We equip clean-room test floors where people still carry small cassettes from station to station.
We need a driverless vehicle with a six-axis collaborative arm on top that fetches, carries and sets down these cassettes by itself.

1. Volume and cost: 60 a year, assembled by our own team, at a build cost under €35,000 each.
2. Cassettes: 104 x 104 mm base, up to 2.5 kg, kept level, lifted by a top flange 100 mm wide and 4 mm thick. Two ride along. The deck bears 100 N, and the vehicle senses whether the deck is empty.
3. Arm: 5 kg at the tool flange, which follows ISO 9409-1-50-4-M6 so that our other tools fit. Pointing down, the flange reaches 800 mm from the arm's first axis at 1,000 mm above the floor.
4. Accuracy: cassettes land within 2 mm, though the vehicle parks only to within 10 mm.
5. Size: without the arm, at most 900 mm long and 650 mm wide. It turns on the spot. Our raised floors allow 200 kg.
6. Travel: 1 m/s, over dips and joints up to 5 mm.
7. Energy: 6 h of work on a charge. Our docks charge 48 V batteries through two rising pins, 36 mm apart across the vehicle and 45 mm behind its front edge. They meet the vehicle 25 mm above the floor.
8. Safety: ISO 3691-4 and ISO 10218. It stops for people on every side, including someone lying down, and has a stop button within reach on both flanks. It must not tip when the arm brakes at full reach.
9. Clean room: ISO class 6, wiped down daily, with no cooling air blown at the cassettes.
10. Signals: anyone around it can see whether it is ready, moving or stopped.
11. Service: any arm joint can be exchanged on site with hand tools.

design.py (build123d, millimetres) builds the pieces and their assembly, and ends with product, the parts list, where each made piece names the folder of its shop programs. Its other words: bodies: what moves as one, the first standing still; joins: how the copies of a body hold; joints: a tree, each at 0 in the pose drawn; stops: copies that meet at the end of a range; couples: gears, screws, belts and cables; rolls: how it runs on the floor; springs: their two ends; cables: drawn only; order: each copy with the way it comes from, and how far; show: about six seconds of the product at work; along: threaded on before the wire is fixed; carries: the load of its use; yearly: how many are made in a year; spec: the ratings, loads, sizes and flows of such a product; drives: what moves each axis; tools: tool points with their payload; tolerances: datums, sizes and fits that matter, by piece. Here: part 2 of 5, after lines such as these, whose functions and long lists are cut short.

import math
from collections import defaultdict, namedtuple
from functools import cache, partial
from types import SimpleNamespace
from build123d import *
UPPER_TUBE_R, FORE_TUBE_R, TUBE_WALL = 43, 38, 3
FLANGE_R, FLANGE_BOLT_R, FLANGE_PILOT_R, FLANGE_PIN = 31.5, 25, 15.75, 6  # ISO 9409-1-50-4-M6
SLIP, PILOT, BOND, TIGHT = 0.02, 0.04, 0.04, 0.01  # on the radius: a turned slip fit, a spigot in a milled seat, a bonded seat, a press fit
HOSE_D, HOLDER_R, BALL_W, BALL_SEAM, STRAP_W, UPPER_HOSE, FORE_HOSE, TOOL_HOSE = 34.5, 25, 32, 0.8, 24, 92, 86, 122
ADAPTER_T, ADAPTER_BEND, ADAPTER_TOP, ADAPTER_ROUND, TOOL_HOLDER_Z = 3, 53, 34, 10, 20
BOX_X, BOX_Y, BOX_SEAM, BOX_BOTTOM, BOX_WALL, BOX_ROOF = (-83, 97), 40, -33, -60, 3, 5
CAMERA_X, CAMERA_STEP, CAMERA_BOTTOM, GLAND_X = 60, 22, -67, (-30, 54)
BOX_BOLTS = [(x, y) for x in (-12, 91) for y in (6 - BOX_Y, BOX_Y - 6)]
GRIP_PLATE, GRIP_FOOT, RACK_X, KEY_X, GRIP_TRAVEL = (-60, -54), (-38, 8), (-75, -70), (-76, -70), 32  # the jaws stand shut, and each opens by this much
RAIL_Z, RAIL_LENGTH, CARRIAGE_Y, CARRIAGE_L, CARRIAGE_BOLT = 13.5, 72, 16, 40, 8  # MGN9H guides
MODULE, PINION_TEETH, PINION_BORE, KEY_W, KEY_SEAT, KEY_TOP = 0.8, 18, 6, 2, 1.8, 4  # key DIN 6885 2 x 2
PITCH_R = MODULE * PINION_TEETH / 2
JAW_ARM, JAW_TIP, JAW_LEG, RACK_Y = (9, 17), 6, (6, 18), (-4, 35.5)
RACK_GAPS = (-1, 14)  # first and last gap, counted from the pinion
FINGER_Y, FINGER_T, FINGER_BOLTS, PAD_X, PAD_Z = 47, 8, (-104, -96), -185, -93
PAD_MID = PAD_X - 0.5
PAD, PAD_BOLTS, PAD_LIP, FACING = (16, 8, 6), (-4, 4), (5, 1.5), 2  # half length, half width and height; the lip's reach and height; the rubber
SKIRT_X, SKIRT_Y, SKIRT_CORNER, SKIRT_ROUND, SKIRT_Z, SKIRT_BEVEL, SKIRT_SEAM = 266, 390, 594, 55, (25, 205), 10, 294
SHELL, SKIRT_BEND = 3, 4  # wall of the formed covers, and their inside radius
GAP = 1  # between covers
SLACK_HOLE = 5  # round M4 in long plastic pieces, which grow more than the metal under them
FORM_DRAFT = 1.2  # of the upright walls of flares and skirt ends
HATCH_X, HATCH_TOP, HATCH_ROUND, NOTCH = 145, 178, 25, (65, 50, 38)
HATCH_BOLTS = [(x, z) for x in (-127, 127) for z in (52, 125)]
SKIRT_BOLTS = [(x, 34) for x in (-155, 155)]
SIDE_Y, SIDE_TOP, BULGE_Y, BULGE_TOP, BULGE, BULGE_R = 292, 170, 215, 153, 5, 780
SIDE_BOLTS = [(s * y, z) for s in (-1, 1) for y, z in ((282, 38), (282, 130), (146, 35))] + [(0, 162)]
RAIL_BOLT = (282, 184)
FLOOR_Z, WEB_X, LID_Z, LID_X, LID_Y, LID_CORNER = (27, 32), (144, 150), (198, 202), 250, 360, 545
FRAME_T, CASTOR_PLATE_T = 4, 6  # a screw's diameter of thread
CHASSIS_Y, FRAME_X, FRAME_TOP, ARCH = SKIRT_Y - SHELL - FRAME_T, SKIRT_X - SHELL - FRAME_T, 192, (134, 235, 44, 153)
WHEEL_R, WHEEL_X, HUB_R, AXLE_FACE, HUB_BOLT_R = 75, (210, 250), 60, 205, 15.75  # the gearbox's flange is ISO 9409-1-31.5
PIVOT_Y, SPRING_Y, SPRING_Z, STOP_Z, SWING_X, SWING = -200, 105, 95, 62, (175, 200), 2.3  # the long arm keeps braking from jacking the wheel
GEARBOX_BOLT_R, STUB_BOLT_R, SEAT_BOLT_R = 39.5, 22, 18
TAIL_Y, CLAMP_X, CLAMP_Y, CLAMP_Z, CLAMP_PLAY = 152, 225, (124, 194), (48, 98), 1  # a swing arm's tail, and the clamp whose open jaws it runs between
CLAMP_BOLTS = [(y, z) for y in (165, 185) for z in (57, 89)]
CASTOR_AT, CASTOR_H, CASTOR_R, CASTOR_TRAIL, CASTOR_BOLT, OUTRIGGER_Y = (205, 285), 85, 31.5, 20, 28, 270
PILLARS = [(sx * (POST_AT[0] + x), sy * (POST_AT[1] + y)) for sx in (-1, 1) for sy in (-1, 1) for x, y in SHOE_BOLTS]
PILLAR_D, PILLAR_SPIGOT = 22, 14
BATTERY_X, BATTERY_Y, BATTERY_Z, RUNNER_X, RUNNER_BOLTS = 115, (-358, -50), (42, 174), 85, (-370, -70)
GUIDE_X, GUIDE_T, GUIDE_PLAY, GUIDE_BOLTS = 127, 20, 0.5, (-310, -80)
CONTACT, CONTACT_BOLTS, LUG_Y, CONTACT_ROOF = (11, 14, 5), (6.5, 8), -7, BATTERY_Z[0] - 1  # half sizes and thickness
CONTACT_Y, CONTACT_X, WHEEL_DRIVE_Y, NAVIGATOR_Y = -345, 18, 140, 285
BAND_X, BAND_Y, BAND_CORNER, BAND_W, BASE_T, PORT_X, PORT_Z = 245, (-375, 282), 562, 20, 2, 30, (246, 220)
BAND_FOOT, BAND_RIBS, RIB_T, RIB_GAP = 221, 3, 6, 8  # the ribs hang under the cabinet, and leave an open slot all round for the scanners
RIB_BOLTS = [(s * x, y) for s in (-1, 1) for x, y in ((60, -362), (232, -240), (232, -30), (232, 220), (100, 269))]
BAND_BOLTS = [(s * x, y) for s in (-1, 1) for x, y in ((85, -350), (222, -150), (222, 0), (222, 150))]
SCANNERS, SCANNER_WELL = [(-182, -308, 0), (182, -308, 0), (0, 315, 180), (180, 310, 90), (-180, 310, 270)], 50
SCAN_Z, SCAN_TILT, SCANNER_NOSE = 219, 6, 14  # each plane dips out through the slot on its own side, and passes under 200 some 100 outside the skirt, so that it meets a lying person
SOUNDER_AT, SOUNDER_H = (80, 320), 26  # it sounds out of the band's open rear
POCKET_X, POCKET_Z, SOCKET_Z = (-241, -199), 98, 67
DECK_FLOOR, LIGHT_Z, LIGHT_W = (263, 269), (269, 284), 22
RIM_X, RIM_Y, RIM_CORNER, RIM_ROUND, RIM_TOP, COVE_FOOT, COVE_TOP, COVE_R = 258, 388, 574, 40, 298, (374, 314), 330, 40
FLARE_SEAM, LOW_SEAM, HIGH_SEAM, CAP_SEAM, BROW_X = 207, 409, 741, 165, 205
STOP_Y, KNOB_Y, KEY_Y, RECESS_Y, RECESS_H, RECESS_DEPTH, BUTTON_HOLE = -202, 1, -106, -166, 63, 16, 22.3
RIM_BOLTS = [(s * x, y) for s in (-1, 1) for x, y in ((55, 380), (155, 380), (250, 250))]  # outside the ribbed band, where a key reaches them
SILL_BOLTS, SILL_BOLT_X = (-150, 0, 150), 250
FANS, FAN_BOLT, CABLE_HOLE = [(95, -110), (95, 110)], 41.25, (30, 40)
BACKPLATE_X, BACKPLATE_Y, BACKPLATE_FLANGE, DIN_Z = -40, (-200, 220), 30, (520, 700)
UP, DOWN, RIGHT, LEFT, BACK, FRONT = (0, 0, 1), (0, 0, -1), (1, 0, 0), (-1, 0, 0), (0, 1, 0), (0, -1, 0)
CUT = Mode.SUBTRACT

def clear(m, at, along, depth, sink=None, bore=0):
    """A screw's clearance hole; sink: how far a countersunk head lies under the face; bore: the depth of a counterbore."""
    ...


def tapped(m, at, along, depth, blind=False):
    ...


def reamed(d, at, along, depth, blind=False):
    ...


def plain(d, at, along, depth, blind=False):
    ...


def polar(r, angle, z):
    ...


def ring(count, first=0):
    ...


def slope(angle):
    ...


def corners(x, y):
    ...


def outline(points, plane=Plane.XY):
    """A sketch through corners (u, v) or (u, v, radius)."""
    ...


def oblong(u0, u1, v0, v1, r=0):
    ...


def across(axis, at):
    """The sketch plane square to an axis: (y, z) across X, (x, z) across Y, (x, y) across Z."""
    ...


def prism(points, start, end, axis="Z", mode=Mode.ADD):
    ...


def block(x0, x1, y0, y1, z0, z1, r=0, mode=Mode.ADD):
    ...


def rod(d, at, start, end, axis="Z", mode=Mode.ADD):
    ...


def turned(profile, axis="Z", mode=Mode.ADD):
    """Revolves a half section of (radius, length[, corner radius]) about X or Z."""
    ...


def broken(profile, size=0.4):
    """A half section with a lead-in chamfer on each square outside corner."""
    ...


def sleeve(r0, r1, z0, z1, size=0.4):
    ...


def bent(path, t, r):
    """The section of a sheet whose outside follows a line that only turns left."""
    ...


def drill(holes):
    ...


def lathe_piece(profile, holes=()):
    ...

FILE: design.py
def make_tool_socket():
    return lathe_piece([(0, -10), (4, -10), (4, 0), (6, 0), (6, 3), (4.5, 3), (4.5, 10), (3.5, 11), (0, 11)])


# ---------------------------------------------------------------- Hose holders: z along the hose, the link's tube on the z axis, the hose toward +x
def hose_strap(r):
    with BuildPart() as part:
        rod(2 * r + 2, (0, 0), -STRAP_W / 2, STRAP_W / 2)
        for y in (-17, 17):
            rod(11, (-r - 3, y), -STRAP_W / 2, STRAP_W / 2)
            block(-r - 3, -r + 8, y - 2, y + 2, -STRAP_W / 2, STRAP_W / 2)
        rod(5, (-r - 4, 0), -28, 32, "Y")
        rod(10, (-r - 4, 0), 22.5, 28, "Y")
        rod(2 * r, (0, 0), -STRAP_W, STRAP_W, mode=CUT)
    return part.part


def holder_ring(x):
    rod(2 * HOLDER_R, (x, 0), -13, 13)
    rod(2 * HOLDER_R - 3, (x, 0), -16, 16)
    block(x + HOLDER_R - 5, x + HOLDER_R + 1, -20, 27, -12, 12, 2)
    block(x - 16, x + HOLDER_R - 1, HOLDER_R - 2, HOLDER_R + 3, -6, 6, 1.5)
    rod(11, (x + HOLDER_R - 3, 27), -13, 13)
    rod(HOSE_D + 0.5, (x, 0), -16, 16, mode=CUT)


def hose_holder(r, reach):
    with BuildPart() as part:
        block(r - 8, reach - 12, -18, 18, -16, 16, 2)
        holder_ring(reach)
        rod(2 * r, (0, 0), -20, 20, mode=CUT)
        rod(2 * r + 2, (0, 0), -STRAP_W / 2, STRAP_W / 2, mode=CUT)
    return part.part


def make_upper_arm_strap():
    return hose_strap(UPPER_TUBE_R)


def make_forearm_strap():
    return hose_strap(FORE_TUBE_R)


def make_upper_arm_hose_holder():
    return hose_holder(UPPER_TUBE_R, UPPER_HOSE)


def make_forearm_hose_holder():
    return hose_holder(FORE_TUBE_R, FORE_HOSE)


def tool_hose_holder_holes():
    return [tapped(4, (ADAPTER_BEND, y, 0), RIGHT, 9, True) for y in (-12, 12)]


def make_tool_hose_holder():
    with BuildPart() as part:
        block(ADAPTER_BEND, TOOL_HOSE - 12, -19, 19, -13, 13, 2)
        block(TOOL_HOSE - 12, TOOL_HOSE - 2, -48, 36, -12, 12, 2)
        holder_ring(TOOL_HOSE)
        drill(tool_hose_holder_holes())
    return part.part


def make_hose_ball():
    """Two halves, with a seam between them and two screws across it."""
    with BuildPart() as part:
        Sphere(HOLDER_R)
        with BuildSketch(Plane.XZ):
            Circle(HOLDER_R + 1)
            Circle(HOLDER_R - BALL_SEAM, mode=CUT)
        extrude(amount=BALL_SEAM / 2, both=True, mode=CUT)
        Box(2 * HOLDER_R, 2 * HOLDER_R, BALL_W, mode=Mode.INTERSECT)
        rod(HOSE_D, (0, 0), -30, 30, mode=CUT)
        for x in (-22, 22):
            rod(4, (x, 0), 6, 30, "Y", CUT)
    return part.part


# ---------------------------------------------------------------- Tool
def adapter_path():
    return [(-ADAPTER_BEND, ADAPTER_TOP), (-ADAPTER_BEND, -ADAPTER_T), (FLANGE_R, -ADAPTER_T)]


def flange_holes(z, depth):
    return [clear(6, polar(FLANGE_BOLT_R, a, z), UP, depth) for a in ring(4, 45)]


def adapter_bolt_holes():
    return [clear(4, (x, ADAPTER_T - ADAPTER_BEND, TOOL_HOLDER_Z), FRONT, ADAPTER_T) for x in (-12, 12)]


def adapter_flange_holes():
    return flange_holes(-ADAPTER_T, ADAPTER_T) + [plain(32, (0, 0, 0), DOWN, ADAPTER_T), plain(6.5, (0, FLANGE_BOLT_R, 0), DOWN, ADAPTER_T)]


def make_tool_adapter():
    with BuildPart() as part:
        prism(bent(adapter_path(), ADAPTER_T, 4), -FLANGE_R, FLANGE_R, "X")
        prism([(-FLANGE_R, -60), (FLANGE_R, -60), (FLANGE_R, FLANGE_R, FLANGE_R), (-FLANGE_R, FLANGE_R, FLANGE_R)], -10, 50, mode=Mode.INTERSECT)
        prism(oblong(-FLANGE_R, FLANGE_R, -50, ADAPTER_TOP, ADAPTER_ROUND), -60, 60, "Y", Mode.INTERSECT)
        drill(adapter_flange_holes() + adapter_bolt_holes())
    return part.part


def box_room(z0, z1, x0=BOX_X[0] + BOX_WALL):
    """The pocket of a box half, which leaves a boss at each screw."""
    x1, y, (xa, xb) = BOX_X[1] - BOX_WALL, BOX_Y - BOX_WALL, sorted({x for x, _ in BOX_BOLTS})
    side = [(x0, y, 4.5)] + ([(xa - 5, y, 4.5), (xa - 5, y - 8, 2), (xa + 5, y - 8, 2), (xa + 5, y, 4.5)] if x0 < xa else []) + [(xb - 5, y, 4.5), (xb - 5, y - 8, 2), (x1, y - 8, 4.5)]
    prism([(u, -v, r) for u, v, r in side] + side[::-1], z0, z1, mode=CUT)


def box_openings():
    block(BOX_X[0] - 1, BOX_X[0] + BOX_WALL + 1, -27, 27, BOX_SEAM - 18, BOX_SEAM + 18, mode=CUT)
    for x in GLAND_X:
        rod(10, (x, BOX_SEAM), -BOX_Y - 1, BOX_WALL + 1 - BOX_Y, "Y", CUT)


GRIP_BOLTS = [(x, y) for x in (GRIP_PLATE[0] + 3, GRIP_FOOT[0] - 4) for y in (-26, 26)]


def roof_holes():
    return [clear(3, (x, y, -ADAPTER_T), DOWN, BOX_ROOF, sink=0) for x, y in GRIP_BOLTS], [clear(3, (CAMERA_X + x, 0, -ADAPTER_T), DOWN, BOX_ROOF, sink=0) for x in (-12, 12)]


def tool_box_holes():
    return (flange_holes(-ADAPTER_T - BOX_ROOF, BOX_ROOF) + sum(roof_holes(), []) + [reamed(FLANGE_PIN - 0.02, (0, FLANGE_BOLT_R, -ADAPTER_T), DOWN, BOX_ROOF)]
            + [tapped(3, (x, y, BOX_SEAM), UP, 8, True) for x, y in BOX_BOLTS])


def make_tool_box(holes=True):
    with BuildPart() as part:
        block(*BOX_X, -BOX_Y, BOX_Y, BOX_SEAM, -ADAPTER_T, 3)
        rod(2 * (FLANGE_PILOT_R - PILOT), (0, 0), -ADAPTER_T, 4)
        box_room(BOX_SEAM, -ADAPTER_T - BOX_ROOF)
        box_openings()
        if holes:
            drill(tool_box_holes())
    return part.part


def tool_cover_holes():
    floors = [(x, y, CAMERA_BOTTOM if x > CAMERA_STEP else BOX_BOTTOM) for x, y in BOX_BOLTS]
    return [clear(3, p, UP, BOX_SEAM - p[2], bore=BOX_SEAM - p[2] - 23.5) for p in floors]


def make_tool_cover(holes=True):
    with BuildPart() as part:
        block(*BOX_X, -BOX_Y, BOX_Y, CAMERA_BOTTOM, BOX_SEAM, 3)
        block(BOX_X[0], CAMERA_STEP, -BOX_Y, BOX_Y, CAMERA_BOTTOM, BOX_BOTTOM, mode=CUT)
        box_room(BOX_BOTTOM + 1.5, BOX_SEAM)
        box_room(CAMERA_BOTTOM + BOX_WALL, BOX_SEAM, CAMERA_STEP + BOX_WALL)
        rod(32, (CAMERA_X, 0), CAMERA_BOTTOM, BOX_SEAM, mode=CUT)
        box_openings()
        if holes:
            drill(tool_cover_holes())
    return part.part


GLANDS = {"Motor gland": 6, "Camera gland": 8}


def make_tool_gland(r):
    """The box halves squeeze its neck onto the 5 mm lead."""
    return lathe_piece([(2.4, -6), (7, -6), (7, -3), (5.3, -3), (5.3, 0), (r, 0), (r, 14), (r - 2.2, 20), (r - 2.5, 30), (2.4, 30)])


def camera_holes():
    return [tapped(3, (x, 0, 0), DOWN, 6, True) for x in (-12, 12)]


def make_camera():
    with BuildPart() as part:
        block(-22, 22, -21, 21, -38, 0, 3)
        rod(30, (0, 0), -58, -38)
        rod(24, (0, 0), -58, -56, mode=CUT)
        drill(camera_holes())
    return part.part


# The gripper's pieces stand on the pinion's axis
def grip_motor_bolts():
    return [clear(3, (GRIP_PLATE[0], y, 0), RIGHT, GRIP_PLATE[1] - GRIP_PLATE[0], sink=0) for y in (-11, 11)]


def gripper_plate_holes():
    thick, top = GRIP_PLATE[1] - GRIP_PLATE[0], -ADAPTER_T - BOX_ROOF - BOX_SEAM
    return (grip_motor_bolts() + [plain(10, (GRIP_PLATE[0], 0, 0), RIGHT, thick)] + [tapped(3, (GRIP_PLATE[0], y, z), RIGHT, thick) for y in (-20, 20) for z in (-RAIL_Z, RAIL_Z)]
            + [tapped(3, (x, y, top), DOWN, 6, True) if x < GRIP_PLATE[1] else tapped(3, (x, y, top), DOWN, GRIP_FOOT[1]) for x, y in GRIP_BOLTS])


def make_gripper_plate(holes=True):
    top = -ADAPTER_T - BOX_ROOF - BOX_SEAM
    with BuildPart() as part:
        block(*GRIP_PLATE, -RAIL_LENGTH / 2, RAIL_LENGTH / 2, -22, top)
        block(GRIP_PLATE[1], GRIP_FOOT[0], -RAIL_LENGTH / 2, RAIL_LENGTH / 2, top - GRIP_FOOT[1], top)
        if holes:
            drill(gripper_plate_holes())
    return part.part


def gripper_motor_holes():
    return [tapped(3, (GRIP_PLATE[1], y, 0), RIGHT, 6, True) for y in (-11, 11)]


def make_gripper_motor():
    with BuildPart() as part:
        prism(oblong(-16, 16, -12, 12, 3), GRIP_PLATE[1], GRIP_PLATE[1] + 28, "X")
        rod(24, (0, 0), GRIP_PLATE[1] + 28, GRIP_PLATE[1] + 66, "X")
        rod(9.9, (0, 0), GRIP_PLATE[1] - 3, GRIP_PLATE[1], "X")
        rod(PINION_BORE + 0.1, (0, 0), GRIP_PLATE[1] - 3, GRIP_PLATE[1] + 20, "X", CUT)
        drill(gripper_motor_holes())
    return part.part


def make_gripper_motor_shaft():
    with BuildPart() as part:
        rod(PINION_BORE - 2 * SLIP, (0, 0), KEY_X[0], GRIP_PLATE[1] + 19.9, "X")
        block(*KEY_X, -KEY_W / 2, KEY_W / 2, KEY_SEAT, KEY_TOP, mode=CUT)
    return part.part


def make_key():
    with BuildPart() as part:
        block(*KEY_X, SLIP - KEY_W / 2, KEY_W / 2 - SLIP, KEY_SEAT, KEY_SEAT + KEY_W)
    return part.part


def guide_rail_holes():
    return [clear(3, (GRIP_PLATE[0] - 6.5, y, RAIL_Z), RIGHT, 6.5, bore=3.5)._replace(bore=6) for y in (-20, 20)]


def make_guide_rail():
    with BuildPart() as part:
        block(GRIP_PLATE[0] - 6.5, GRIP_PLATE[0], -RAIL_LENGTH / 2, RAIL_LENGTH / 2, RAIL_Z - 4.5, RAIL_Z + 4.5)
        for z in (RAIL_Z - 4.5, RAIL_Z + 4.5):
            rod(1.8, (GRIP_PLATE[0] - 4.5, z), -RAIL_LENGTH, RAIL_LENGTH, "Y", CUT)
        drill(guide_rail_holes())
    return part.part


def guide_carriage_holes():
    return [tapped(3, (RACK_X[1], CARRIAGE_Y + y, RAIL_Z + z), RIGHT, 3.5, True) for y, z in corners(CARRIAGE_BOLT, 7.5)]


def make_guide_carriage():
    with BuildPart() as part:
        block(RACK_X[1], GRIP_PLATE[0] - 2, CARRIAGE_Y - CARRIAGE_L / 2, CARRIAGE_Y + CARRIAGE_L / 2, RAIL_Z - 10, RAIL_Z + 10)
        block(GRIP_PLATE[0] - 6.55, GRIP_PLATE[0], -RAIL_LENGTH, RAIL_LENGTH, RAIL_Z - 4.55, RAIL_Z + 4.55, mode=CUT)
        for z in (RAIL_Z - 4.5, RAIL_Z + 4.5):
            rod(1.7, (GRIP_PLATE[0] - 4.5, z), CARRIAGE_Y - CARRIAGE_L / 2, CARRIAGE_Y + CARRIAGE_L / 2, "Y")
        drill(guide_carriage_holes())
    return part.part


BACKLASH, PRESSURE_ANGLE, PINION_WIDTH = 0.06, 20, 4.7


def pinion_blank_profile():
    return [(PINION_BORE / 2, 0), (PITCH_R + MODULE, 0), (PITCH_R + MODULE, PINION_WIDTH), (PINION_BORE / 2, PINION_WIDTH)]


def make_pinion():
    base, root, tip = PITCH_R * math.cos(math.radians(PRESSURE_ANGLE)), PITCH_R - 1.25 * MODULE, PITCH_R + MODULE
    roll = lambda r: math.degrees(math.sqrt((r / base) ** 2 - 1) - math.acos(base / r))
    half = lambda r: math.degrees((math.pi * MODULE / 2 - BACKLASH) / (2 * PITCH_R)) + roll(PITCH_R) - roll(max(r, base))
    flank = [base + (tip - base) * k / 3 for k in range(4)]
    with BuildPart() as part:
        with BuildSketch():
            with BuildLine():
                for a in ring(PINION_TEETH):
                    for s in (-1, 1):
                        Line(polar(root, a + s * half(root), 0), polar(base, a + s * half(base), 0))
                        Spline([polar(r, a + s * half(r), 0) for r in flank])
                    ThreePointArc(polar(tip, a - half(tip), 0), polar(tip, a, 0), polar(tip, a + half(tip), 0))
                    ThreePointArc(polar(root, a + half(root), 0), polar(root, a + 180 / PINION_TEETH, 0), polar(root, a + 360 / PINION_TEETH - half(root), 0))
            make_face()
            Circle(PINION_BORE / 2, mode=CUT)
            Rectangle(KEY_TOP, KEY_W, align=(Align.MIN, Align.CENTER), mode=CUT)
        extrude(amount=PINION_WIDTH)
    return part.part


def jaw_holes():
    outer = -FINGER_Y - FINGER_T / 2 - 7
    return [clear(3, (RACK_X[0], CARRIAGE_Y + y, RAIL_Z + 7.5), RIGHT, RACK_X[1] - RACK_X[0], sink=0) for y in (-CARRIAGE_BOLT, CARRIAGE_BOLT)], [clear(3, (x, outer, 0), BACK, 7, sink=0) for x in FINGER_BOLTS]


def make_jaw(finished=True):
    inner, (a, b), neck, (near, far) = -FINGER_Y - FINGER_T / 2, RACK_X, BOX_X[0] - 2, JAW_LEG
    with BuildPart() as part:
        block(a, b, *RACK_Y, PITCH_R - MODULE, 24.6)
        prism([(b, near - 4), (b, far + 4), (a, far + 4), (a, far, 3.2), (neck - 7, far, 2), (neck - 7, inner - 7), (neck, inner - 7, 2), (neck, near, 3.2), (a, near, 3.2), (a, near - 4)], *JAW_ARM)
        prism([(neck, -30), (neck - 7, -30), (neck - 7, inner - 7), (neck, inner - 7, 2)], JAW_TIP, JAW_ARM[0])
        prism([(-109, inner - 7), (neck, inner - 7, 2), (neck, inner), (-109, inner)], -JAW_TIP, JAW_TIP)
        if finished:
            for k in range(RACK_GAPS[0], RACK_GAPS[1] + 1):
                y, half = k * math.pi * MODULE, lambda depth: (math.pi * MODULE / 2 + BACKLASH) / 2 - depth * slope(PRESSURE_ANGLE)
                prism([(y + s * half(d), PITCH_R + d) for s, d in ((-1, -1.1 * MODULE), (1, -1.1 * MODULE), (1, 1.25 * MODULE), (-1, 1.25 * MODULE))], a, b, "X", CUT)
            drill(sum(jaw_holes(), []))
    return part.part


def finger_holes():
    return [tapped(3, (x, -FINGER_T / 2, 0), BACK, FINGER_T) for x in FINGER_BOLTS] + [tapped(3, (PAD_MID + x, 0, PAD_Z - BOX_SEAM), UP, 5, x > 0) for x in PAD_BOLTS]


def make_finger(holes=True):
    foot = PAD_Z - BOX_SEAM
    with BuildPart() as part:
        prism([(-91, 5), (-123, 5, 6), (PAD_X - 2, foot + 17, 6), (PAD_X - 2, foot + 5, 3.2), (PAD_X - 8, foot + 5), (PAD_X - 8, foot), (PAD_X + 7, foot), (PAD_X + 7, foot + 12, 3.2), (-120, -5, 3.2), (-91, -5)], -FINGER_T / 2, FINGER_T / 2, "Y")
        if holes:
            drill(finger_holes())
    return part.part


def finger_pad_holes():
    return [clear(3, (x, 0, -PAD[2]), UP, PAD[2], sink=0) for x in PAD_BOLTS]


def make_finger_pad(holes=True):
    """A long flat face keeps the cassette square, and a lip hooks under its flange."""
    x, y, h = PAD
    with BuildPart() as part:
        prism([(-x, -y, 7), (x, -y, 7), (x, y), (-x, y)], -h, 0)
        prism([(-x, y), (x, y), (x, y + PAD_LIP[0], 2), (-x, y + PAD_LIP[0], 2)], -h, PAD_LIP[1] - h)
        if holes:
            drill(finger_pad_holes())
    return part.part


def make_pad_facing():
    x, y, h = PAD
    return plate(oblong(-x, x, y, y + FACING), PAD_LIP[1] - h, 0)


# ---------------------------------------------------------------- Chassis
ROOT2 = math.sqrt(2)
SPRING_X = sum(SWING_X) / 2
SWING_TRAVEL = 2 * (SPRING_Y - PIVOT_Y) * math.sin(math.radians(SWING))
UNITS = {"Wheel drive": (200, 110, 52), "Navigation controller": (200, 100, 60), "Arm controller": (400, 168, 120), "Computer": (220, 150, 60), "Wireless router": (100, 90, 32)}
SOCKETS = {"Wheel drive": 7, "Navigation controller": 5, "Arm controller": 8, "Computer": 6, "Wireless router": 2}


def octagon(x, y, corner, r, inset=0):
    """A rectangle of half sizes x and y, cut off where x + y = corner."""
    x, y, corner, r = x - inset, y - inset, corner - inset * ROOT2, max(r - inset, 0)
    a, b = corner - y, corner - x
    return [(a, -y, r), (x, -b, r), (x, b, r), (a, y, r), (-a, y, r), (-x, b, r), (-x, -b, r), (-a, -y, r)]


def plate(points, start, end, holes=(), windows=(), axis="Z"):
    """A flat piece: an outline, windows (outlines, or a diameter and its place) and holes."""
    with BuildPart() as part:
        prism(points, start, end, axis)
        for window in windows:
            if isinstance(window, tuple):
                rod(*window, start, end, axis, CUT)
            else:
                prism(window, start, end, axis, CUT)
        if holes:
            drill(holes)
    return part.part


def unit_bolts(name):
    w, h, _ = UNITS[name]
    return corners(w / 2 - 15, h / 2 + 7)


def chassis_floor_holes():
    top, t = FLOOR_Z[1], FLOOR_Z[1] - FLOOR_Z[0]
    units = [(x, y + at) for name, at in (("Wheel drive", WHEEL_DRIVE_Y), ("Navigation controller", NAVIGATOR_Y)) for x, y in unit_bolts(name)]
    return [tapped(5, (s * x, y, top), DOWN, t) for s in (-1, 1) for x, bolts in ((RUNNER_X, RUNNER_BOLTS), (GUIDE_X, GUIDE_BOLTS)) for y in bolts] + [tapped(4, (x, y, top), DOWN, t) for x, y in units + [h.at[:2] for h in contact_block_holes()[0]] + [STRAP_AT]]


def make_chassis_floor(holes=True):
    windows = [oblong(-33, 33, CONTACT_Y - 18, CONTACT_Y + 18, 3), oblong(-60, 60, 105, 175, 15), oblong(-60, 60, 250, 320, 15)]
    return plate(oblong(-WEB_X[0], WEB_X[0], -CHASSIS_Y, CHASSIS_Y), *FLOOR_Z, chassis_floor_holes() if holes else (), windows)


def stub_bolts():
    return [(PIVOT_Y + y, WHEEL_R + z) for y, z, _ in (polar(STUB_BOLT_R, a, 0) for a in ring(4, 45))]


def chassis_web_holes():
    return [tapped(6, (WEB_X[1], y, z), LEFT, WEB_X[1] - WEB_X[0]) for y, z in stub_bolts() + CLAMP_BOLTS] + [reamed(20, (WEB_X[1], PIVOT_Y, WHEEL_R), LEFT, WEB_X[1] - WEB_X[0])]


def make_chassis_web(holes=True):
    y, (z0, z1) = CHASSIS_Y, (FLOOR_Z[0], LID_Z[0])
    rise = lambda angle: WHEEL_R + (SPRING_Y - PIVOT_Y) * math.sin(math.radians(angle)) + (STOP_Z - WHEEL_R) * math.cos(math.radians(angle))
    stop = oblong(SPRING_Y - 10, SPRING_Y + 10, round(rise(-SWING) - 5, 2), round(rise(SWING) + 5, 2), 3)
    windows = [oblong(-40, 40, FLOOR_Z[1] + 1, 120, 4), stop, oblong(-120, 120, 138, 178, 15)] + [oblong(min(s * a, s * b), max(s * a, s * b), 108, 178, 15) for s in (-1, 1) for a, b in ((145, 232), (278, 355))]
    return plate([(-y, z0), (y, z0), (y, z1 - 8), (y - 8, z1), (8 - y, z1), (-y, z1 - 8)], *WEB_X, chassis_web_holes() if holes else (), windows, "X")


def chassis_lid_holes():
    t = LID_Z[1] - LID_Z[0]
    return [tapped(4, (x, y, LID_Z[1]), DOWN, t) for x, y in BAND_BOLTS + REAR_SKIRT_BOLTS + DOCK_BOLTS] + [tapped(4, (s * SPRING_X, SPRING_Y + y, LID_Z[1]), DOWN, t) for s in (-1, 1) for y in (-SEAT_BOLT_R, SEAT_BOLT_R)]


def make_chassis_lid(holes=True):
    windows = [oblong(-136, 136, -325, -30, 20), oblong(-120, 120, 10, 236, 20), oblong(-120, 120, 250, 348, 20)] + [(26, (s * SPRING_X, SPRING_Y)) for s in (-1, 1)]
    windows += [(SCANNER_WELL, p) for p in scanner_noses()] + [(PILLAR_SPIGOT + 0.3, p) for p in PILLARS]
    return plate(octagon(LID_X, LID_Y, LID_CORNER, 20), *LID_Z, chassis_lid_holes() if holes else (), windows)


def end_plate_holes():
    return [tapped(4, (x, -CHASSIS_Y - FRAME_T, z), BACK, FRAME_T) for x, z in HATCH_BOLTS + SKIRT_BOLTS]


def make_end_plate(holes=True):
    z0, x = FLOOR_Z[0], BATTERY_X + 3
    points = [(-168, z0), (-x, z0), (-x, BATTERY_Z[1] + 2, 3), (x, BATTERY_Z[1] + 2, 3), (x, z0), (168, z0), (168, FRAME_TOP, 5), (-168, FRAME_TOP, 5)]
    return plate(points, -CHASSIS_Y - FRAME_T, -CHASSIS_Y, end_plate_holes() if holes else (), axis="Y")


def side_frame_holes():
    return [tapped(4, (FRAME_X + FRAME_T, y, z), LEFT, FRAME_T) for y, z in (*SIDE_BOLTS, RAIL_BOLT)]


def make_side_frame(holes=True):
    """Its arch lets wheel, swing arm and pivot through."""
    y, z0, (mouth, wide, sill, top) = SIDE_Y - 2, FLOOR_Z[0], ARCH
    half = [(y, FRAME_TOP, 5), (y, z0), (mouth, z0), (mouth, sill, 5), (wide, sill, 8), (wide, top, 20)]
    return plate(half + [(-p[0], *p[1:]) for p in half[::-1]], FRAME_X, FRAME_X + FRAME_T, side_frame_holes() if holes else (), axis="X")


def castor_plate_holes():
    return [tapped(6, (x, y, CASTOR_H), UP, CASTOR_PLATE_T) for x, y in corners(CASTOR_BOLT, CASTOR_BOLT)]


def make_castor_plate(holes=True):
    x0, x1 = WEB_X[1] - CASTOR_AT[0], FRAME_X - CASTOR_AT[0]
    return plate([(x0, -39), (x1 - 16, -39), (x1, -23), (x1, 23), (x1 - 16, 39), (x0, 39)], CASTOR_H, CASTOR_H + CASTOR_PLATE_T, castor_plate_holes() if holes else ())


def make_outrigger():
    x0, x1, top = WEB_X[1] - CASTOR_AT[0], FRAME_X - CASTOR_AT[0], LID_Z[0]
    return plate([(x0, CASTOR_H + CASTOR_PLATE_T), (x1, CASTOR_H + CASTOR_PLATE_T), (x1, top - 8), (x1 - 8, top), (x0, top)], -2.5, 2.5, windows=[(64, (0, 144))], axis="Y")


def pillar_profile():
    """Its spigot finds its place in the lid. All eight are faced and tapped together after welding."""
    foot, seat, spigot, r, lead = LID_Z[0] + 1, LID_Z[1], PILLAR_SPIGOT / 2, PILLAR_D / 2, 0.5
    return [(0, foot), (spigot - lead, foot), (spigot, foot + lead), (spigot, seat), (r - lead, seat), (r, seat + lead), (r, DECK_FLOOR[0]), (0, DECK_FLOOR[0])]


def pillar_holes():
    return [tapped(10, (0, 0, DECK_FLOOR[0]), DOWN, 20, True)]


def make_pillar():
    return lathe_piece(pillar_profile(), pillar_holes())


# ---------------------------------------------------------------- Drive wheels and castors. Round pieces have z along the product's x
BUSH_FLANGE, STUB_END = 1.5, SWING_X[1] + 1.8


def pivot_stub_profile():
    seat = SWING_X[0] - BUSH_FLANGE
    return broken([(0, WEB_X[0] + 1), (10 - SLIP, WEB_X[0] + 1), (10 - SLIP, WEB_X[1]), (29, WEB_X[1]), (29, WEB_X[1] + 10), (15, WEB_X[1] + 10), (15, seat), (9.97, seat), (9.97, STUB_END), (0, STUB_END)])


def stub_bolt_holes():
    return [clear(6, polar(STUB_BOLT_R, a, WEB_X[1] + 10), DOWN, 10) for a in ring(4, 45)]


def pivot_stub_holes():
    return stub_bolt_holes() + [tapped(8, (0, 0, STUB_END), DOWN, 17, True)]


def make_pivot_stub():
    return lathe_piece(pivot_stub_profile(), pivot_stub_holes())


def make_pivot_bush():
    return lathe_piece([(10, -BUSH_FLANGE), (15, -BUSH_FLANGE), (15, 0), (11.52, 0), (11.52, 9.5), (11, 10), (10, 10)])


def make_pivot_washer():
    return lathe_piece(sleeve(4.2, 12, 0, 2, 0.2))


def gearbox_bolts():
    return [polar(GEARBOX_BOLT_R, a, 0)[:2] for a in ring(8, 22.5)]


def swing_arm_holes():
    t = SWING_X[1] - SWING_X[0]
    return ([reamed(23, (t / 2, PIVOT_Y, 0), LEFT, t), reamed(9.98, (t / 2, SPRING_Y, STOP_Z - WHEEL_R), LEFT, t), tapped(10, (0, SPRING_Y, SPRING_Z - WHEEL_R), DOWN, 15, True)]
            + [tapped(4, (t / 2, y, z), LEFT, t) for y, z in gearbox_bolts()])


GEARBOX_SEAT = 64.06


def make_swing_arm(holes=True):
    """About the axle, in the middle of its thickness."""
    t, top, end = SWING_X[1] - SWING_X[0], SPRING_Z - WHEEL_R, TAIL_Y
    points = [(PIVOT_Y - 21, -21, 20), (-58, -21, 12), (-26, -45, 25), (26, -45, 25), (58, -24, 12), (end, -24, 5), (end, top, 3), (58, top, 12), (26, 45, 25), (-26, 45, 25), (-58, 21, 12), (PIVOT_Y - 21, 21, 20)]
    return plate(points, -t / 2, t / 2, swing_arm_holes() if holes else (), [(GEARBOX_SEAT, (0, 0))] if holes else (), "X")


def wheel_motor_holes():
    return [clear(4, (y, z, SWING_X[0] - 5), UP, 5) for y, z in gearbox_bolts()]


def make_wheel_motor():
    face = SWING_X[0]
    with BuildPart() as part:
        turned(broken([(0, 135), (31, 135), (31, face - 5), (44, face - 5), (44, face), (32, face), (32, face + 22), (22.1, face + 22), (22.1, face), (0, face)]))
        block(-30, 30, -30, 30, 32, 135, 8)
        rod(54, (0, 0), 12, 32)
        drill(wheel_motor_holes())
    return part.part


def wheel_motor_flange_holes():
    return [tapped(5, polar(HUB_BOLT_R, a, AXLE_FACE), DOWN, 11, True) for a in ring(8)]


def make_wheel_motor_flange():
    return lathe_piece(broken([(0, SWING_X[0] + 0.1), (22, SWING_X[0] + 0.1), (22, AXLE_FACE), (10, AXLE_FACE), (10, AXLE_FACE - 4), (0, AXLE_FACE - 4)]), wheel_motor_flange_holes())


def wheel_hub_profile():
    a, b = WHEEL_X
    return broken([(0, AXLE_FACE - 3), (10 - SLIP, AXLE_FACE - 3), (10 - SLIP, AXLE_FACE), (28, AXLE_FACE), (28, a), (HUB_R - BOND, a), (HUB_R - BOND, b), (HUB_R - 5, b), (HUB_R - 5, a + 6), (0, a + 6)])


def wheel_hub_holes():
    return [clear(5, polar(HUB_BOLT_R, a, WHEEL_X[0] + 6), DOWN, WHEEL_X[0] + 6 - AXLE_FACE) for a in ring(8)]


def make_wheel_hub():
    return lathe_piece(wheel_hub_profile(), wheel_hub_holes())


def make_tyre():
    return lathe_piece([(HUB_R, WHEEL_X[0]), (WHEEL_R, WHEEL_X[0], 5), (WHEEL_R, WHEEL_X[1], 5), (HUB_R, WHEEL_X[1])])


SPRING = SimpleNamespace(outer=24, wire=3.2, coils=16, free=135, fitted=LID_Z[1] - SPRING_Z)  # 365 N on each wheel; the castors keep enough to stay down while it drives with the arm drawn in


def make_wheel_spring():
    """The room that the coils take up as fitted; the coiler winds them from SPRING"""
    return lathe_piece([(SPRING.outer / 2 - SPRING.wire, 0), (SPRING.outer / 2, 0), (SPRING.outer / 2, SPRING.fitted), (SPRING.outer / 2 - SPRING.wire, SPRING.fitted)])


def spring_seat_profile():
    return broken([(0, -45), (6, -45), (8, -40), (8, 0), (24, 0), (24, 6), (0, 6)])


def spring_seat_holes():
    return [clear(4, (0, y, 6), DOWN, 6) for y in (-SEAT_BOLT_R, SEAT_BOLT_R)]


def make_spring_seat():
    return lathe_piece(spring_seat_profile(), spring_seat_holes())


def suspension_clamp_holes():
    return [clear(6, (CLAMP_X, y, z), LEFT, CLAMP_X - WEB_X[1], bore=11) for y, z in CLAMP_BOLTS]

def make_suspension_clamp():
    """Locks the swing arm where it stands before the arm reaches out, so that the wheel springs no longer help the vehicle over: by estimate it then bears 320 N m of roll, and a brake stop at full reach gives 280, which is too close for release until the stance is wider."""
    with BuildPart() as part:
        prism(oblong(*CLAMP_Y, *CLAMP_Z, 4), WEB_X[1], CLAMP_X, "X")
        block(SWING_X[0] - CLAMP_PLAY, SWING_X[1] + CLAMP_PLAY, SPRING_Y, TAIL_Y + 4, *CLAMP_Z, 2, CUT)
        drill(suspension_clamp_holes())
    return part.part


def castor_holes():
    return [clear(6, (x, y, CASTOR_H - 3), UP, 3) for x, y in corners(CASTOR_BOLT, CASTOR_BOLT)]


def make_castor_top():
    with BuildPart() as part:
        block(-36, 36, -36, 36, CASTOR_H - 3, CASTOR_H, 6)
        turned([(0, CASTOR_H - 3), (23, CASTOR_H - 3), (23, 76), (8, 76), (8, 69.8), (12, 69.8), (12, 67), (0, 67)])
        drill(castor_holes())
    return part.part


def make_castor_fork():
    with BuildPart() as part:
        turned([(8.05, 69.9), (23, 69.9), (23, 75.9), (8.05, 75.9)])
        for x in (-16, 13):
            prism([(-16, 70), (CASTOR_TRAIL - 8, CASTOR_R - 9, 5), (CASTOR_TRAIL + 10, CASTOR_R - 9, 8), (CASTOR_TRAIL + 6, 58), (16, 70)], x, x + 3, "X")
        rod(8, (CASTOR_TRAIL, CASTOR_R), -18, 18, "X")
    return part.part


def make_castor_wheel():
    return lathe_piece([(4.04, -12.8), (10, -12.8), (10, -9), (22, -9), (22, -12), (CASTOR_R, -12, 5), (CASTOR_R, 12, 5), (22, 12), (22, 9), (10, 9), (10, 12.8), (4.04, 12.8)])


# ---------------------------------------------------------------- Battery, contacts and cased units
STRAP_AT, REAR_SKIRT_BOLTS = (0, 365), [(-135, 340), (135, 340)]
DOCK_Y, DOCK_BOLTS = (BATTERY_Y[1] + 8, BATTERY_Y[1] + 26), [(27, -15), (63, -15)]


def battery_holes():
    return [clear(5, (s * RUNNER_X, RUNNER_BOLTS[0], BATTERY_Z[0] + 4), DOWN, 4) for s in (-1, 1)]


def make_battery():
    (y0, y1), (z0, z1) = BATTERY_Y, BATTERY_Z
    with BuildPart() as part:
        block(-BATTERY_X, BATTERY_X, y0, y1, z0, z1, 6)
        block(-BATTERY_X + 15, BATTERY_X - 15, y0 - 22, y0 + 5, z0, z0 + 4, 4)
        block(-55, 55, y0 - 22, y0 + 5, 115, 130, 6)
        block(-45, 45, y0 - 14, y0, 115, 130, mode=CUT)
        block(20, 70, y1 - 5, DOCK_Y[0], 135, 160, 2)
        drill(battery_holes())
    return part.part


def battery_dock_holes():
    return [clear(4, (x, y, LID_Z[0] - 3), UP, 3) for x, y in DOCK_BOLTS]


def make_battery_dock():
    """Hangs under the lid; the battery plugs into it as it slides home."""
    front, back = DOCK_Y
    with BuildPart() as part:
        block(18, 72, front, back, 133, 162, 2)
        block(25, 65, back - 3, back, 162, LID_Z[0])
        block(20, 70, back - 3, back + 17, LID_Z[0] - 3, LID_Z[0], 2)
        drill(battery_dock_holes())
    return part.part


def battery_runner_holes():
    t = BATTERY_Z[0] - FLOOR_Z[1]
    return [clear(5, (0, RUNNER_BOLTS[0], BATTERY_Z[0]), DOWN, t), clear(5, (0, RUNNER_BOLTS[1], BATTERY_Z[0]), DOWN, t, sink=0.5)]


def make_battery_runner(holes=True):
    return plate(oblong(-10, 10, RUNNER_BOLTS[0] - 10, RUNNER_BOLTS[1] + 12), FLOOR_Z[1], BATTERY_Z[0], battery_runner_holes() if holes else ())


def battery_guide_holes():
    return [clear(5, (GUIDE_X, y, FLOOR_Z[1] + GUIDE_T), DOWN, GUIDE_T) for y in GUIDE_BOLTS]


def make_battery_guide(holes=True):
    """Leads the battery in to its dock; the toe stops it there."""
    face, back, (front, stop) = BATTERY_X + GUIDE_PLAY, GUIDE_X + 11, (RUNNER_BOLTS[0] - 6, BATTERY_Y[1])
    points = [(face + 6, front, 2), (back, front, 2), (back, stop + 16, 2), (face - 17, stop + 16, 2), (face - 17, stop, 2), (face, stop, 2), (face, front + 36)]
    return plate(points, FLOOR_Z[1], FLOOR_Z[1] + GUIDE_T, battery_guide_holes() if holes else ())


CONTACT_Z = SKIRT_Z[0]
CONTACT_TOP = CONTACT_Z + CONTACT[2]


def contact_block_holes():
    pads = [tapped(3, (s * CONTACT_X + t * CONTACT_BOLTS[0], CONTACT_Y + CONTACT_BOLTS[1], CONTACT_TOP), UP, 8.1, True) for s in (-1, 1) for t in (-1, 1)]
    return [clear(4, (s * 42, CONTACT_Y, FLOOR_Z[1] + 4), DOWN, 4) for s in (-1, 1)], pads


def make_contact_block(holes=True):
    """Each contact lies in a pocket, and its lug in a room of its own under a closed roof."""
    (w, h, _), y = CONTACT, CONTACT_Y
    with BuildPart() as part:
        block(-50, 50, y - 20, y + 20, FLOOR_Z[1], FLOOR_Z[1] + 4, 3)
        block(-33, 33, y - 20, y + 20, FLOOR_Z[1], CONTACT_ROOF)
        block(-32.5, 32.5, y - 17.5, y + 17.5, FLOOR_Z[0], FLOOR_Z[1], 3)
        for x in (-CONTACT_X, CONTACT_X):
            block(x - w - 0.2, x + w + 0.2, y - h - 0.2, y + h + 0.2, CONTACT_Z, CONTACT_TOP, 3.2, CUT)
            block(x - 5, x + 5, y + LUG_Y - 5, y + LUG_Y + 5, CONTACT_Z, CONTACT_TOP + 7, 3.2, CUT)
            block(x - 3.4, x + 3.4, y + LUG_Y, y + 21, CONTACT_Z, CONTACT_TOP + 7, mode=CUT)
        if holes:
            drill(sum(contact_block_holes(), []))
    return part.part


def charging_contact_holes():
    t = CONTACT[2]
    return [clear(3, (s * CONTACT_BOLTS[0], CONTACT_BOLTS[1], 0), UP, t, sink=0.2) for s in (-1, 1)] + [tapped(4, (0, LUG_Y, t), DOWN, t)]


def make_charging_contact(holes=True):
    w, h, t = CONTACT
    return plate(oblong(-w, w, -h, h, 3.2), 0, t, charging_contact_holes() if holes else ())


LUG_T, LUG_BARREL = 1.2, (2.6, 16)  # the height of its axis, and its end


def make_cable_lug():
    with BuildPart() as part:
        rod(8, (0, 0), 0, LUG_T)
        block(-2, 2, 0, 8, 0, LUG_T)
        rod(5, (0, LUG_BARREL[0]), 6, LUG_BARREL[1], "Y")
        rod(4.3, (0, 0), 0, LUG_T, mode=CUT)
    return part.part


DUCT_Y = (-295, -70)


def make_cable_duct():
    z = FLOOR_Z[1]
    return plate(oblong(-8, 8, z, z + 8, 1), *DUCT_Y, windows=[oblong(-7, 7, z + 1, z + 7)], axis="Y")


def make_antistatic_strap():
    with BuildPart() as part:
        prism(bent([(20, 0), (20, FLOOR_Z[0]), (-8, FLOOR_Z[0])], 1.5, 3), -10, 10, "X")
        drill([clear(4, (0, 0, FLOOR_Z[0]), DOWN, 1.5)])
    return part.part


def unit_holes(name):
    return [clear(4, (x, y, 3), DOWN, 3) for x, y in unit_bolts(name)]


def socket_pitch(name):
    return round((UNITS[name][1] - 12) / SOCKETS[name])


def make_unit(name):
    """A cased electronic unit on its mounting plate, with cooling ribs and a row of sockets at one end."""
    w, h, d = UNITS[name]
    with BuildPart() as part:
        block(-w / 2, w / 2, -h / 2 - 13, h / 2 + 13, 0, 3, 3)
        block(-w / 2, w / 2, -h / 2, h / 2, 3, d, 3)
        block(-w / 2, w / 2, 3 - h / 2, h / 2 - 3, 0, 5, mode=CUT)
        with Locations((0, 0, d)):
            with GridLocations(1, 12, 1, int(h / 12) - 1):
                Box(w - 20, 6, 8, mode=CUT)
        with Locations((w / 2, 0, d / 2)):
            with GridLocations(1, socket_pitch(name), 1, SOCKETS[name]):
                Box(10, min(socket_pitch(name) - 3, 16), 12, mode=CUT)
        drill(unit_holes(name))
    return part.part


def scanner_place(x, y, heading):
    return Pos(x, y, 0) * Rot(0, 0, heading)


def scanner_noses():
    """Where the leaning heads come down to the skirt's roof."""
    return [tuple((scanner_place(*p) * Pos(0, round((DECK_FLOOR[1] - SKIRT_Z[1]) * slope(SCAN_TILT)))).position)[:2] for p in SCANNERS]


def scanner_holes():
    return [clear(4, polar(36, a, DECK_FLOOR[1] + 4), DOWN, 4) for a in ring(3, 30)]


def make_laser_scanner():
    """Hangs through the cabinet floor on its tilting foot, and looks out through the open slot; only its outline is drawn"""
    top = DECK_FLOOR[1]
    with BuildPart() as head:
        turned([(0, SCAN_Z - SCANNER_NOSE - top), (21, SCAN_Z - SCANNER_NOSE - top), (25, SCAN_Z + 12 - top), (25, 4), (0, 4)])
    with BuildPart() as part:
        add(Pos(0, 0, top) * Rot(SCAN_TILT, 0, 0) * head.part)
        turned([(0, top), (33, top), (33, top + 4), (30, top + 4), (30, top + 30, 4), (0, top + 30)])
        for h in scanner_holes():
            rod(10, h.at[:2], top, top + 4)
        drill(scanner_holes())
    return part.part


def make_sounder():
    return lathe_piece([(0, -SOUNDER_H), (10.5, -SOUNDER_H), (10.5, -14), (11, -14), (11, 0), (14.5, 0), (14.5, 9, 2), (3, 9), (3, 4), (0, 4)])


# ---------------------------------------------------------------- Skirt
def skirt_body(inset=0, bottom=SKIRT_Z[0]):
    """One end of the skirt, up to its seam."""
    top, ease = SKIRT_Z[1], inset * slope(22.5)
    with BuildPart() as part:
        loft([outline(octagon(SKIRT_X, SKIRT_Y, SKIRT_CORNER, SKIRT_ROUND, by), across("Z", z)) for z, by in ((bottom, inset), (top - SKIRT_BEVEL - ease, inset), (top - inset, SKIRT_BEVEL + ease))], ruled=True)
        fillet([e for e in part.edges() if e.bounding_box().min.Z > top / 2 and e.bounding_box().size.Z < 0.01], SKIRT_BEND + SHELL - inset)
        prism([(s * (SKIRT_X - inset - y * slope(FORM_DRAFT)), -SKIRT_SEAM - y) for s, y in ((1, 100), (1, 0), (-1, 0), (-1, 100))], bottom, top, mode=Mode.INTERSECT)
    return part.part


def hatch_opening():
    return [(-HATCH_X - GAP, 0), (HATCH_X + GAP, 0), (HATCH_X + GAP, HATCH_TOP + GAP, HATCH_ROUND + GAP), (-HATCH_X - GAP, HATCH_TOP + GAP, HATCH_ROUND + GAP)]


def pocket_openings():
    middle = sum(POCKET_X) / 2
    return [oblong(*POCKET_X, POCKET_Z, SKIRT_Z[1] + 20, 6.5), oblong(middle - 13, middle + 13, SOCKET_Z - 20, SOCKET_Z + 20, 12)]


POCKET_BACK, SOCKET_DEPTH = -338, 14


def skirt_bolt_holes():
    return [clear(4, (x, -SKIRT_Y, z), BACK, SHELL) for x, z in SKIRT_BOLTS]


def skirt_top_holes(front):
    return [clear(4, (x, -abs(y), SKIRT_Z[1]), DOWN, SHELL) for x, y in ([b for b in BAND_BOLTS if b[1] < -SKIRT_SEAM] if front else REAR_SKIRT_BOLTS)]


def scanner_wells(front):
    """Notches in the skirt's roof for the scanners' heads."""
    r, s = SCANNER_WELL / 2, 1 if front else -1
    return [oblong(s * x - r, s * x + r, s * y - r, -250, r - 1) for x, y in scanner_noses() if s * y < 0]


def skirt_end(front):
    with BuildPart() as part:
        add(skirt_body())
        add(skirt_body(SHELL, 0), mode=CUT)
        prism(hatch_opening(), -SKIRT_Y - 1, -SKIRT_Y + 10, "Y", CUT)
        for opening in pocket_openings() if front else ():
            prism(opening, -SKIRT_Y, POCKET_BACK, "Y", CUT)
        for well in scanner_wells(front):
            prism(well, LID_Z[1] - 1, SKIRT_Z[1], mode=CUT)
        drill(skirt_bolt_holes() + skirt_top_holes(front))
    return part.part


def make_front_skirt():
    return skirt_end(True)


def make_rear_skirt():
    return skirt_end(False)


def socket_plane(depth):
    """On the cut-off left corner, in line with the pocket's middle, looking out, this far under the skirt's face."""
    x = sum(POCKET_X) / 2
    return Plane((x, -SKIRT_CORNER - x, SOCKET_Z), x_dir=UP, z_dir=(-1, -1, 0)).offset(-depth)


def make_corner_pocket():
    x0, x1 = POCKET_X
    behind = lambda depth: [(-300, 300 - SKIRT_CORNER + depth * ROOT2), (-150, 150 - SKIRT_CORNER + depth * ROOT2), (-150, -200), (-300, -200)]
    with BuildPart() as recess:
        prism([(-SKIRT_Y, POCKET_Z), (-SKIRT_Y + 25, POCKET_Z), (POCKET_BACK + 5, POCKET_Z + 30), (POCKET_BACK + 5, 220), (-SKIRT_Y, 220)], x0, x1, "X")
        prism(behind(14), 0, 230, mode=CUT)
    with BuildPart() as part:
        add(skirt_body(SHELL + 0.05, 40))
        block(x0 - 8, x1 + 8, -SKIRT_Y, POCKET_BACK + 12, 0, 300, mode=Mode.INTERSECT)
        block(x0 + 0.3, x1 - 0.3, -SKIRT_Y, POCKET_BACK - 0.3, SKIRT_Z[1] - 10, SKIRT_Z[1] - 0.2)
        prism(behind(20), 0, 230, mode=CUT)
        prism([(x0 - 0.1, -SKIRT_Y - 1), (x1 + 0.1, -SKIRT_Y - 1), (x1 + 0.1, 14 * ROOT2 - SKIRT_CORNER - x1 - 0.1), (x0 - 0.1, 14 * ROOT2 - SKIRT_CORNER - x0 + 0.1)], POCKET_Z + 30, 230, mode=CUT)
        add(recess.part, mode=CUT)
        prism(oblong(x1 - 11, x1 - 3, POCKET_Z + 36, POCKET_Z + 84, 3), -SKIRT_Y, POCKET_BACK, "Y", CUT)
        for d, depth in ((31, SOCKET_DEPTH), (BUTTON_HOLE, 25)):
            with BuildSketch(socket_plane(0)):
                Circle(d / 2)
            extrude(amount=-depth, mode=CUT)
    return part.part


def make_charging_socket():
    return lathe_piece([(0, -17), (11, -17), (11, 0), (14, 0), (14, 6, 1.5), (10, 6), (10, -4), (0, -4)])


def hatch_holes():
    return [clear(4, (x, -SKIRT_Y, z), BACK, SHELL, sink=0) for x, z in HATCH_BOLTS]


def make_hatch(holes=True):
    z, (wide, narrow, top) = SKIRT_Z[0], NOTCH
    points = [(-HATCH_X, z, 2), (-wide, z, 4), (-narrow, top, 4), (narrow, top, 4), (wide, z, 4), (HATCH_X, z, 2), (HATCH_X, HATCH_TOP, HATCH_ROUND), (-HATCH_X, HATCH_TOP, HATCH_ROUND)]
    return plate(points, -SKIRT_Y, SHELL - SKIRT_Y, hatch_holes() if holes else (), axis="Y")


def side_outline(more=0):
    return [(-SIDE_Y - more, SKIRT_Z[0]), (SIDE_Y + more, SKIRT_Z[0]), (SIDE_Y + more, SIDE_TOP + more, HATCH_ROUND + more), (-SIDE_Y - more, SIDE_TOP + more, HATCH_ROUND + more)]


def skirt_rail_path():
    top = SKIRT_Z[1]
    return [(SKIRT_X, SIDE_TOP - 12), (SKIRT_X, top - SKIRT_BEVEL), (SKIRT_X - SKIRT_BEVEL, top), (214, top)]


def skirt_rail_holes():
    return [clear(4, (x, y, SKIRT_Z[1]), DOWN, SHELL) for x, y in BAND_BOLTS if x > 200]


def skirt_rail_bolt_hole():
    return [clear(4, (SKIRT_X, *RAIL_BOLT), LEFT, SHELL)]


def make_skirt_rail():
    with BuildPart() as part:
        prism(bent(skirt_rail_path(), SHELL, SKIRT_BEND), 0.3 - SKIRT_SEAM, SKIRT_SEAM - 0.3, "Y")
        prism(side_outline(GAP), SKIRT_X - 5, SKIRT_X + 1, "X", CUT)
        drill(skirt_rail_holes() + skirt_rail_bolt_hole())
    return part.part


def side_bulge(x):
    """The shallow blister over the wheel, on a face at x: an arch above, running out below and at both ends."""
    plan_r, centre = (BULGE_Y ** 2 + BULGE ** 2) / (2 * BULGE), BULGE_TOP - BULGE_R
    with BuildPart() as part:
        revolve(outline([(x - 1, BULGE_TOP - 115), (x + BULGE + 1, BULGE_TOP - 14), (x - 1, BULGE_TOP + 2)], Plane.XZ), Axis((0, 0, centre), RIGHT))
        with BuildSketch():
            with BuildLine():
                RadiusArc((x, -BULGE_Y), (x, BULGE_Y), -plan_r)
                Polyline((x, BULGE_Y), (x - 0.5, BULGE_Y), (x - 0.5, -BULGE_Y), (x, -BULGE_Y))
            make_face()
        extrude(amount=200, dir=UP, mode=Mode.INTERSECT)
    return part.part


def side_panel_holes():
    return [plain(SLACK_HOLE, (SKIRT_X, y, z), LEFT, SHELL) for y, z in SIDE_BOLTS]


def make_side_panel():
    with BuildPart() as room:
        prism(oblong(-300, 300, -10, 200), SKIRT_X - 10, SKIRT_X - SHELL, "X")
        add(side_bulge(SKIRT_X - SHELL))
    with BuildPart() as part:
        prism(oblong(-300, 300, -10, 200), SKIRT_X - 5, SKIRT_X, "X")
        add(side_bulge(SKIRT_X))
        add(room.part, mode=CUT)
        prism(side_outline(), 0, 300, "X", Mode.INTERSECT)
        drill(side_panel_holes())
    return part.part


# ---------------------------------------------------------------- Ribbed band and service port
def band_outline(inset):
    x, front, rear, corner = BAND_X - inset, BAND_Y[0] + inset, BAND_Y[1] - inset, BAND_CORNER - inset * ROOT2
    half = [(corner + front, front, 48 - inset), (x, x - corner, 48 - inset), (x, rear, max(30 - inset, 4))]
    return half + [(-u, v, r) for u, v, r in half[::-1]]


def band_hoop(inset, t, holes):
    """Open at the service port."""
    return plate(band_outline(inset), 0, t, holes, [band_outline(BAND_W), oblong(-PORT_X - 0.5, PORT_X + 0.5, BAND_Y[0] - 1, BAND_Y[0] + BAND_W + 1)])


def band_base_holes():
    return [plain(SLACK_HOLE, (x, y, BASE_T), DOWN, BASE_T) for x, y in BAND_BOLTS]


def make_band_base(holes=True):
    """The slot's dark floor."""
    half = [(SCANNERS[1][0], BAND_Y[0] + 48), (BAND_X - 31, SCANNERS[1][1] + 14, 4), (BAND_X - 31, BAND_Y[1] - 14, 4)]
    return plate(band_outline(0), 0, BASE_T, band_base_holes() if holes else (), [half + [(-p[0], *p[1:]) for p in half[::-1]], *((SCANNER_WELL, p) for p in scanner_noses()[:2])])


def band_rib_holes():
    return [clear(4, (x, y, 0), UP, RIB_T, sink=0)._replace(d=SLACK_HOLE) for x, y in RIB_BOLTS]


def make_band_rib(holes=True):
    return band_hoop(0, RIB_T, band_rib_holes() if holes else ())


def band_spacer_holes():
    return [plain(SLACK_HOLE, (x, y, 0), UP, RIB_GAP) for x, y in RIB_BOLTS]


def make_band_spacer(holes=True):
    return band_hoop(5, RIB_GAP, band_spacer_holes() if holes else ())


PORT_FACE = BAND_Y[0] - 2


def port_holes():
    return [clear(2.5, (x, PORT_FACE, z), BACK, 3) for z in PORT_Z for x in (-13, 13)]


def make_service_port():
    z0, z1 = SKIRT_Z[1] + BASE_T, DECK_FLOOR[0] - 2
    with BuildPart() as part:
        prism(oblong(-PORT_X, PORT_X, z0, z1, 3), PORT_FACE - 3, BAND_Y[0] + 14, "Y")
        prism(oblong(3 - PORT_X, PORT_X - 3, z0 + 3, z1 - 3, 2), PORT_FACE - 3, PORT_FACE, "Y", CUT)
        prism(oblong(3 - PORT_X, PORT_X - 3, z0 + 3, z1 - 3, 2), PORT_FACE + 3, 0, "Y", CUT)
        for z, h in zip(PORT_Z, (7.7, 4.7)):
            prism(oblong(-8.2, 8.2, z - h, z + h), PORT_FACE - 1, PORT_FACE + 4, "Y", CUT)
        drill(port_holes())
    return part.part


def coupler_holes():
    return [tapped(2.5, (x, 3, 0), BACK, 5) for x in (-13, 13)]


def coupler(half, mouth):
    with BuildPart() as part:
        block(-8, 8, -0.5, 30, -half, half)
        prism(oblong(-17, 17, -4.5, 4.5, 3), 3, 8, "Y")
        block(-6, 6, -1, 12, -mouth, mouth, mode=CUT)
        drill(coupler_holes())
    return part.part


def make_network_socket():
    return coupler(7.5, 5)


def make_usb_socket():
    return coupler(4.5, 2.5)


# ---------------------------------------------------------------- Cabinet floor, light band, flares and sills
def rim_outline(inset=0):
    return octagon(RIM_X, RIM_Y, RIM_CORNER, RIM_ROUND, inset)


def rim_bolts():
    return [(x, s * y) for s in (-1, 1) for x, y in RIM_BOLTS] + [(s * SILL_BOLT_X, y) for s in (-1, 1) for y in SILL_BOLTS]


def rim_bolt_holes():
    return [clear(4, (x, y, DECK_FLOOR[0]), UP, DECK_FLOOR[1] - DECK_FLOOR[0], sink=0) for x, y in rim_bolts()]


BACKPLATE_BOLT_X, BACKPLATE_FEET = BACKPLATE_X + 18, (-150, 150)


def cabinet_floor_holes():
    top, t = DECK_FLOOR[1], DECK_FLOOR[1] - DECK_FLOOR[0]
    threads = [(x + u, y + v) for x, y in FANS for u, v in corners(FAN_BOLT, FAN_BOLT)] + [tuple((scanner_place(*p) * Pos(*h.at)).position)[:2] for p in SCANNERS for h in scanner_holes()] + RIB_BOLTS + [(BACKPLATE_BOLT_X, y) for y in BACKPLATE_FEET]
    return rim_bolt_holes() + [tapped(4, (x, y, top), DOWN, t) for x, y in threads]


def grille(x, y):
    return [oblong(x - half, x + half, y + v - 3.5, y + v + 3.5, 3) for v, half in ((-33, 24), (-22, 35), (-11, 41), (0, 43), (11, 41), (22, 35), (33, 24))]


def make_cabinet_floor(holes=True):
    windows = [(11, p) for p in PILLARS] + [slot for p in FANS for slot in grille(*p)] + [(54, p[:2]) for p in SCANNERS] + [(50, CABLE_HOLE), (BUTTON_HOLE, SOUNDER_AT)] + [(10, p) for p in BAND_BOLTS]
    return plate(rim_outline(), *DECK_FLOOR, cabinet_floor_holes() if holes else (), windows)


def light_band_holes():
    return [plain(SLACK_HOLE, (x, y, LIGHT_Z[1]), DOWN, LIGHT_Z[1] - LIGHT_Z[0]) for x, y in rim_bolts()]


def make_light_band(holes=True):
    return plate(rim_outline(), *LIGHT_Z, light_band_holes() if holes else (), [rim_outline(LIGHT_W)])


def make_led_strip():
    return plate(rim_outline(LIGHT_W), LIGHT_Z[0] + 2, LIGHT_Z[1] - 3, windows=[rim_outline(LIGHT_W + 2)])


def lean(z):
    return (LOW_SEAM - z) * slope(FORM_DRAFT)
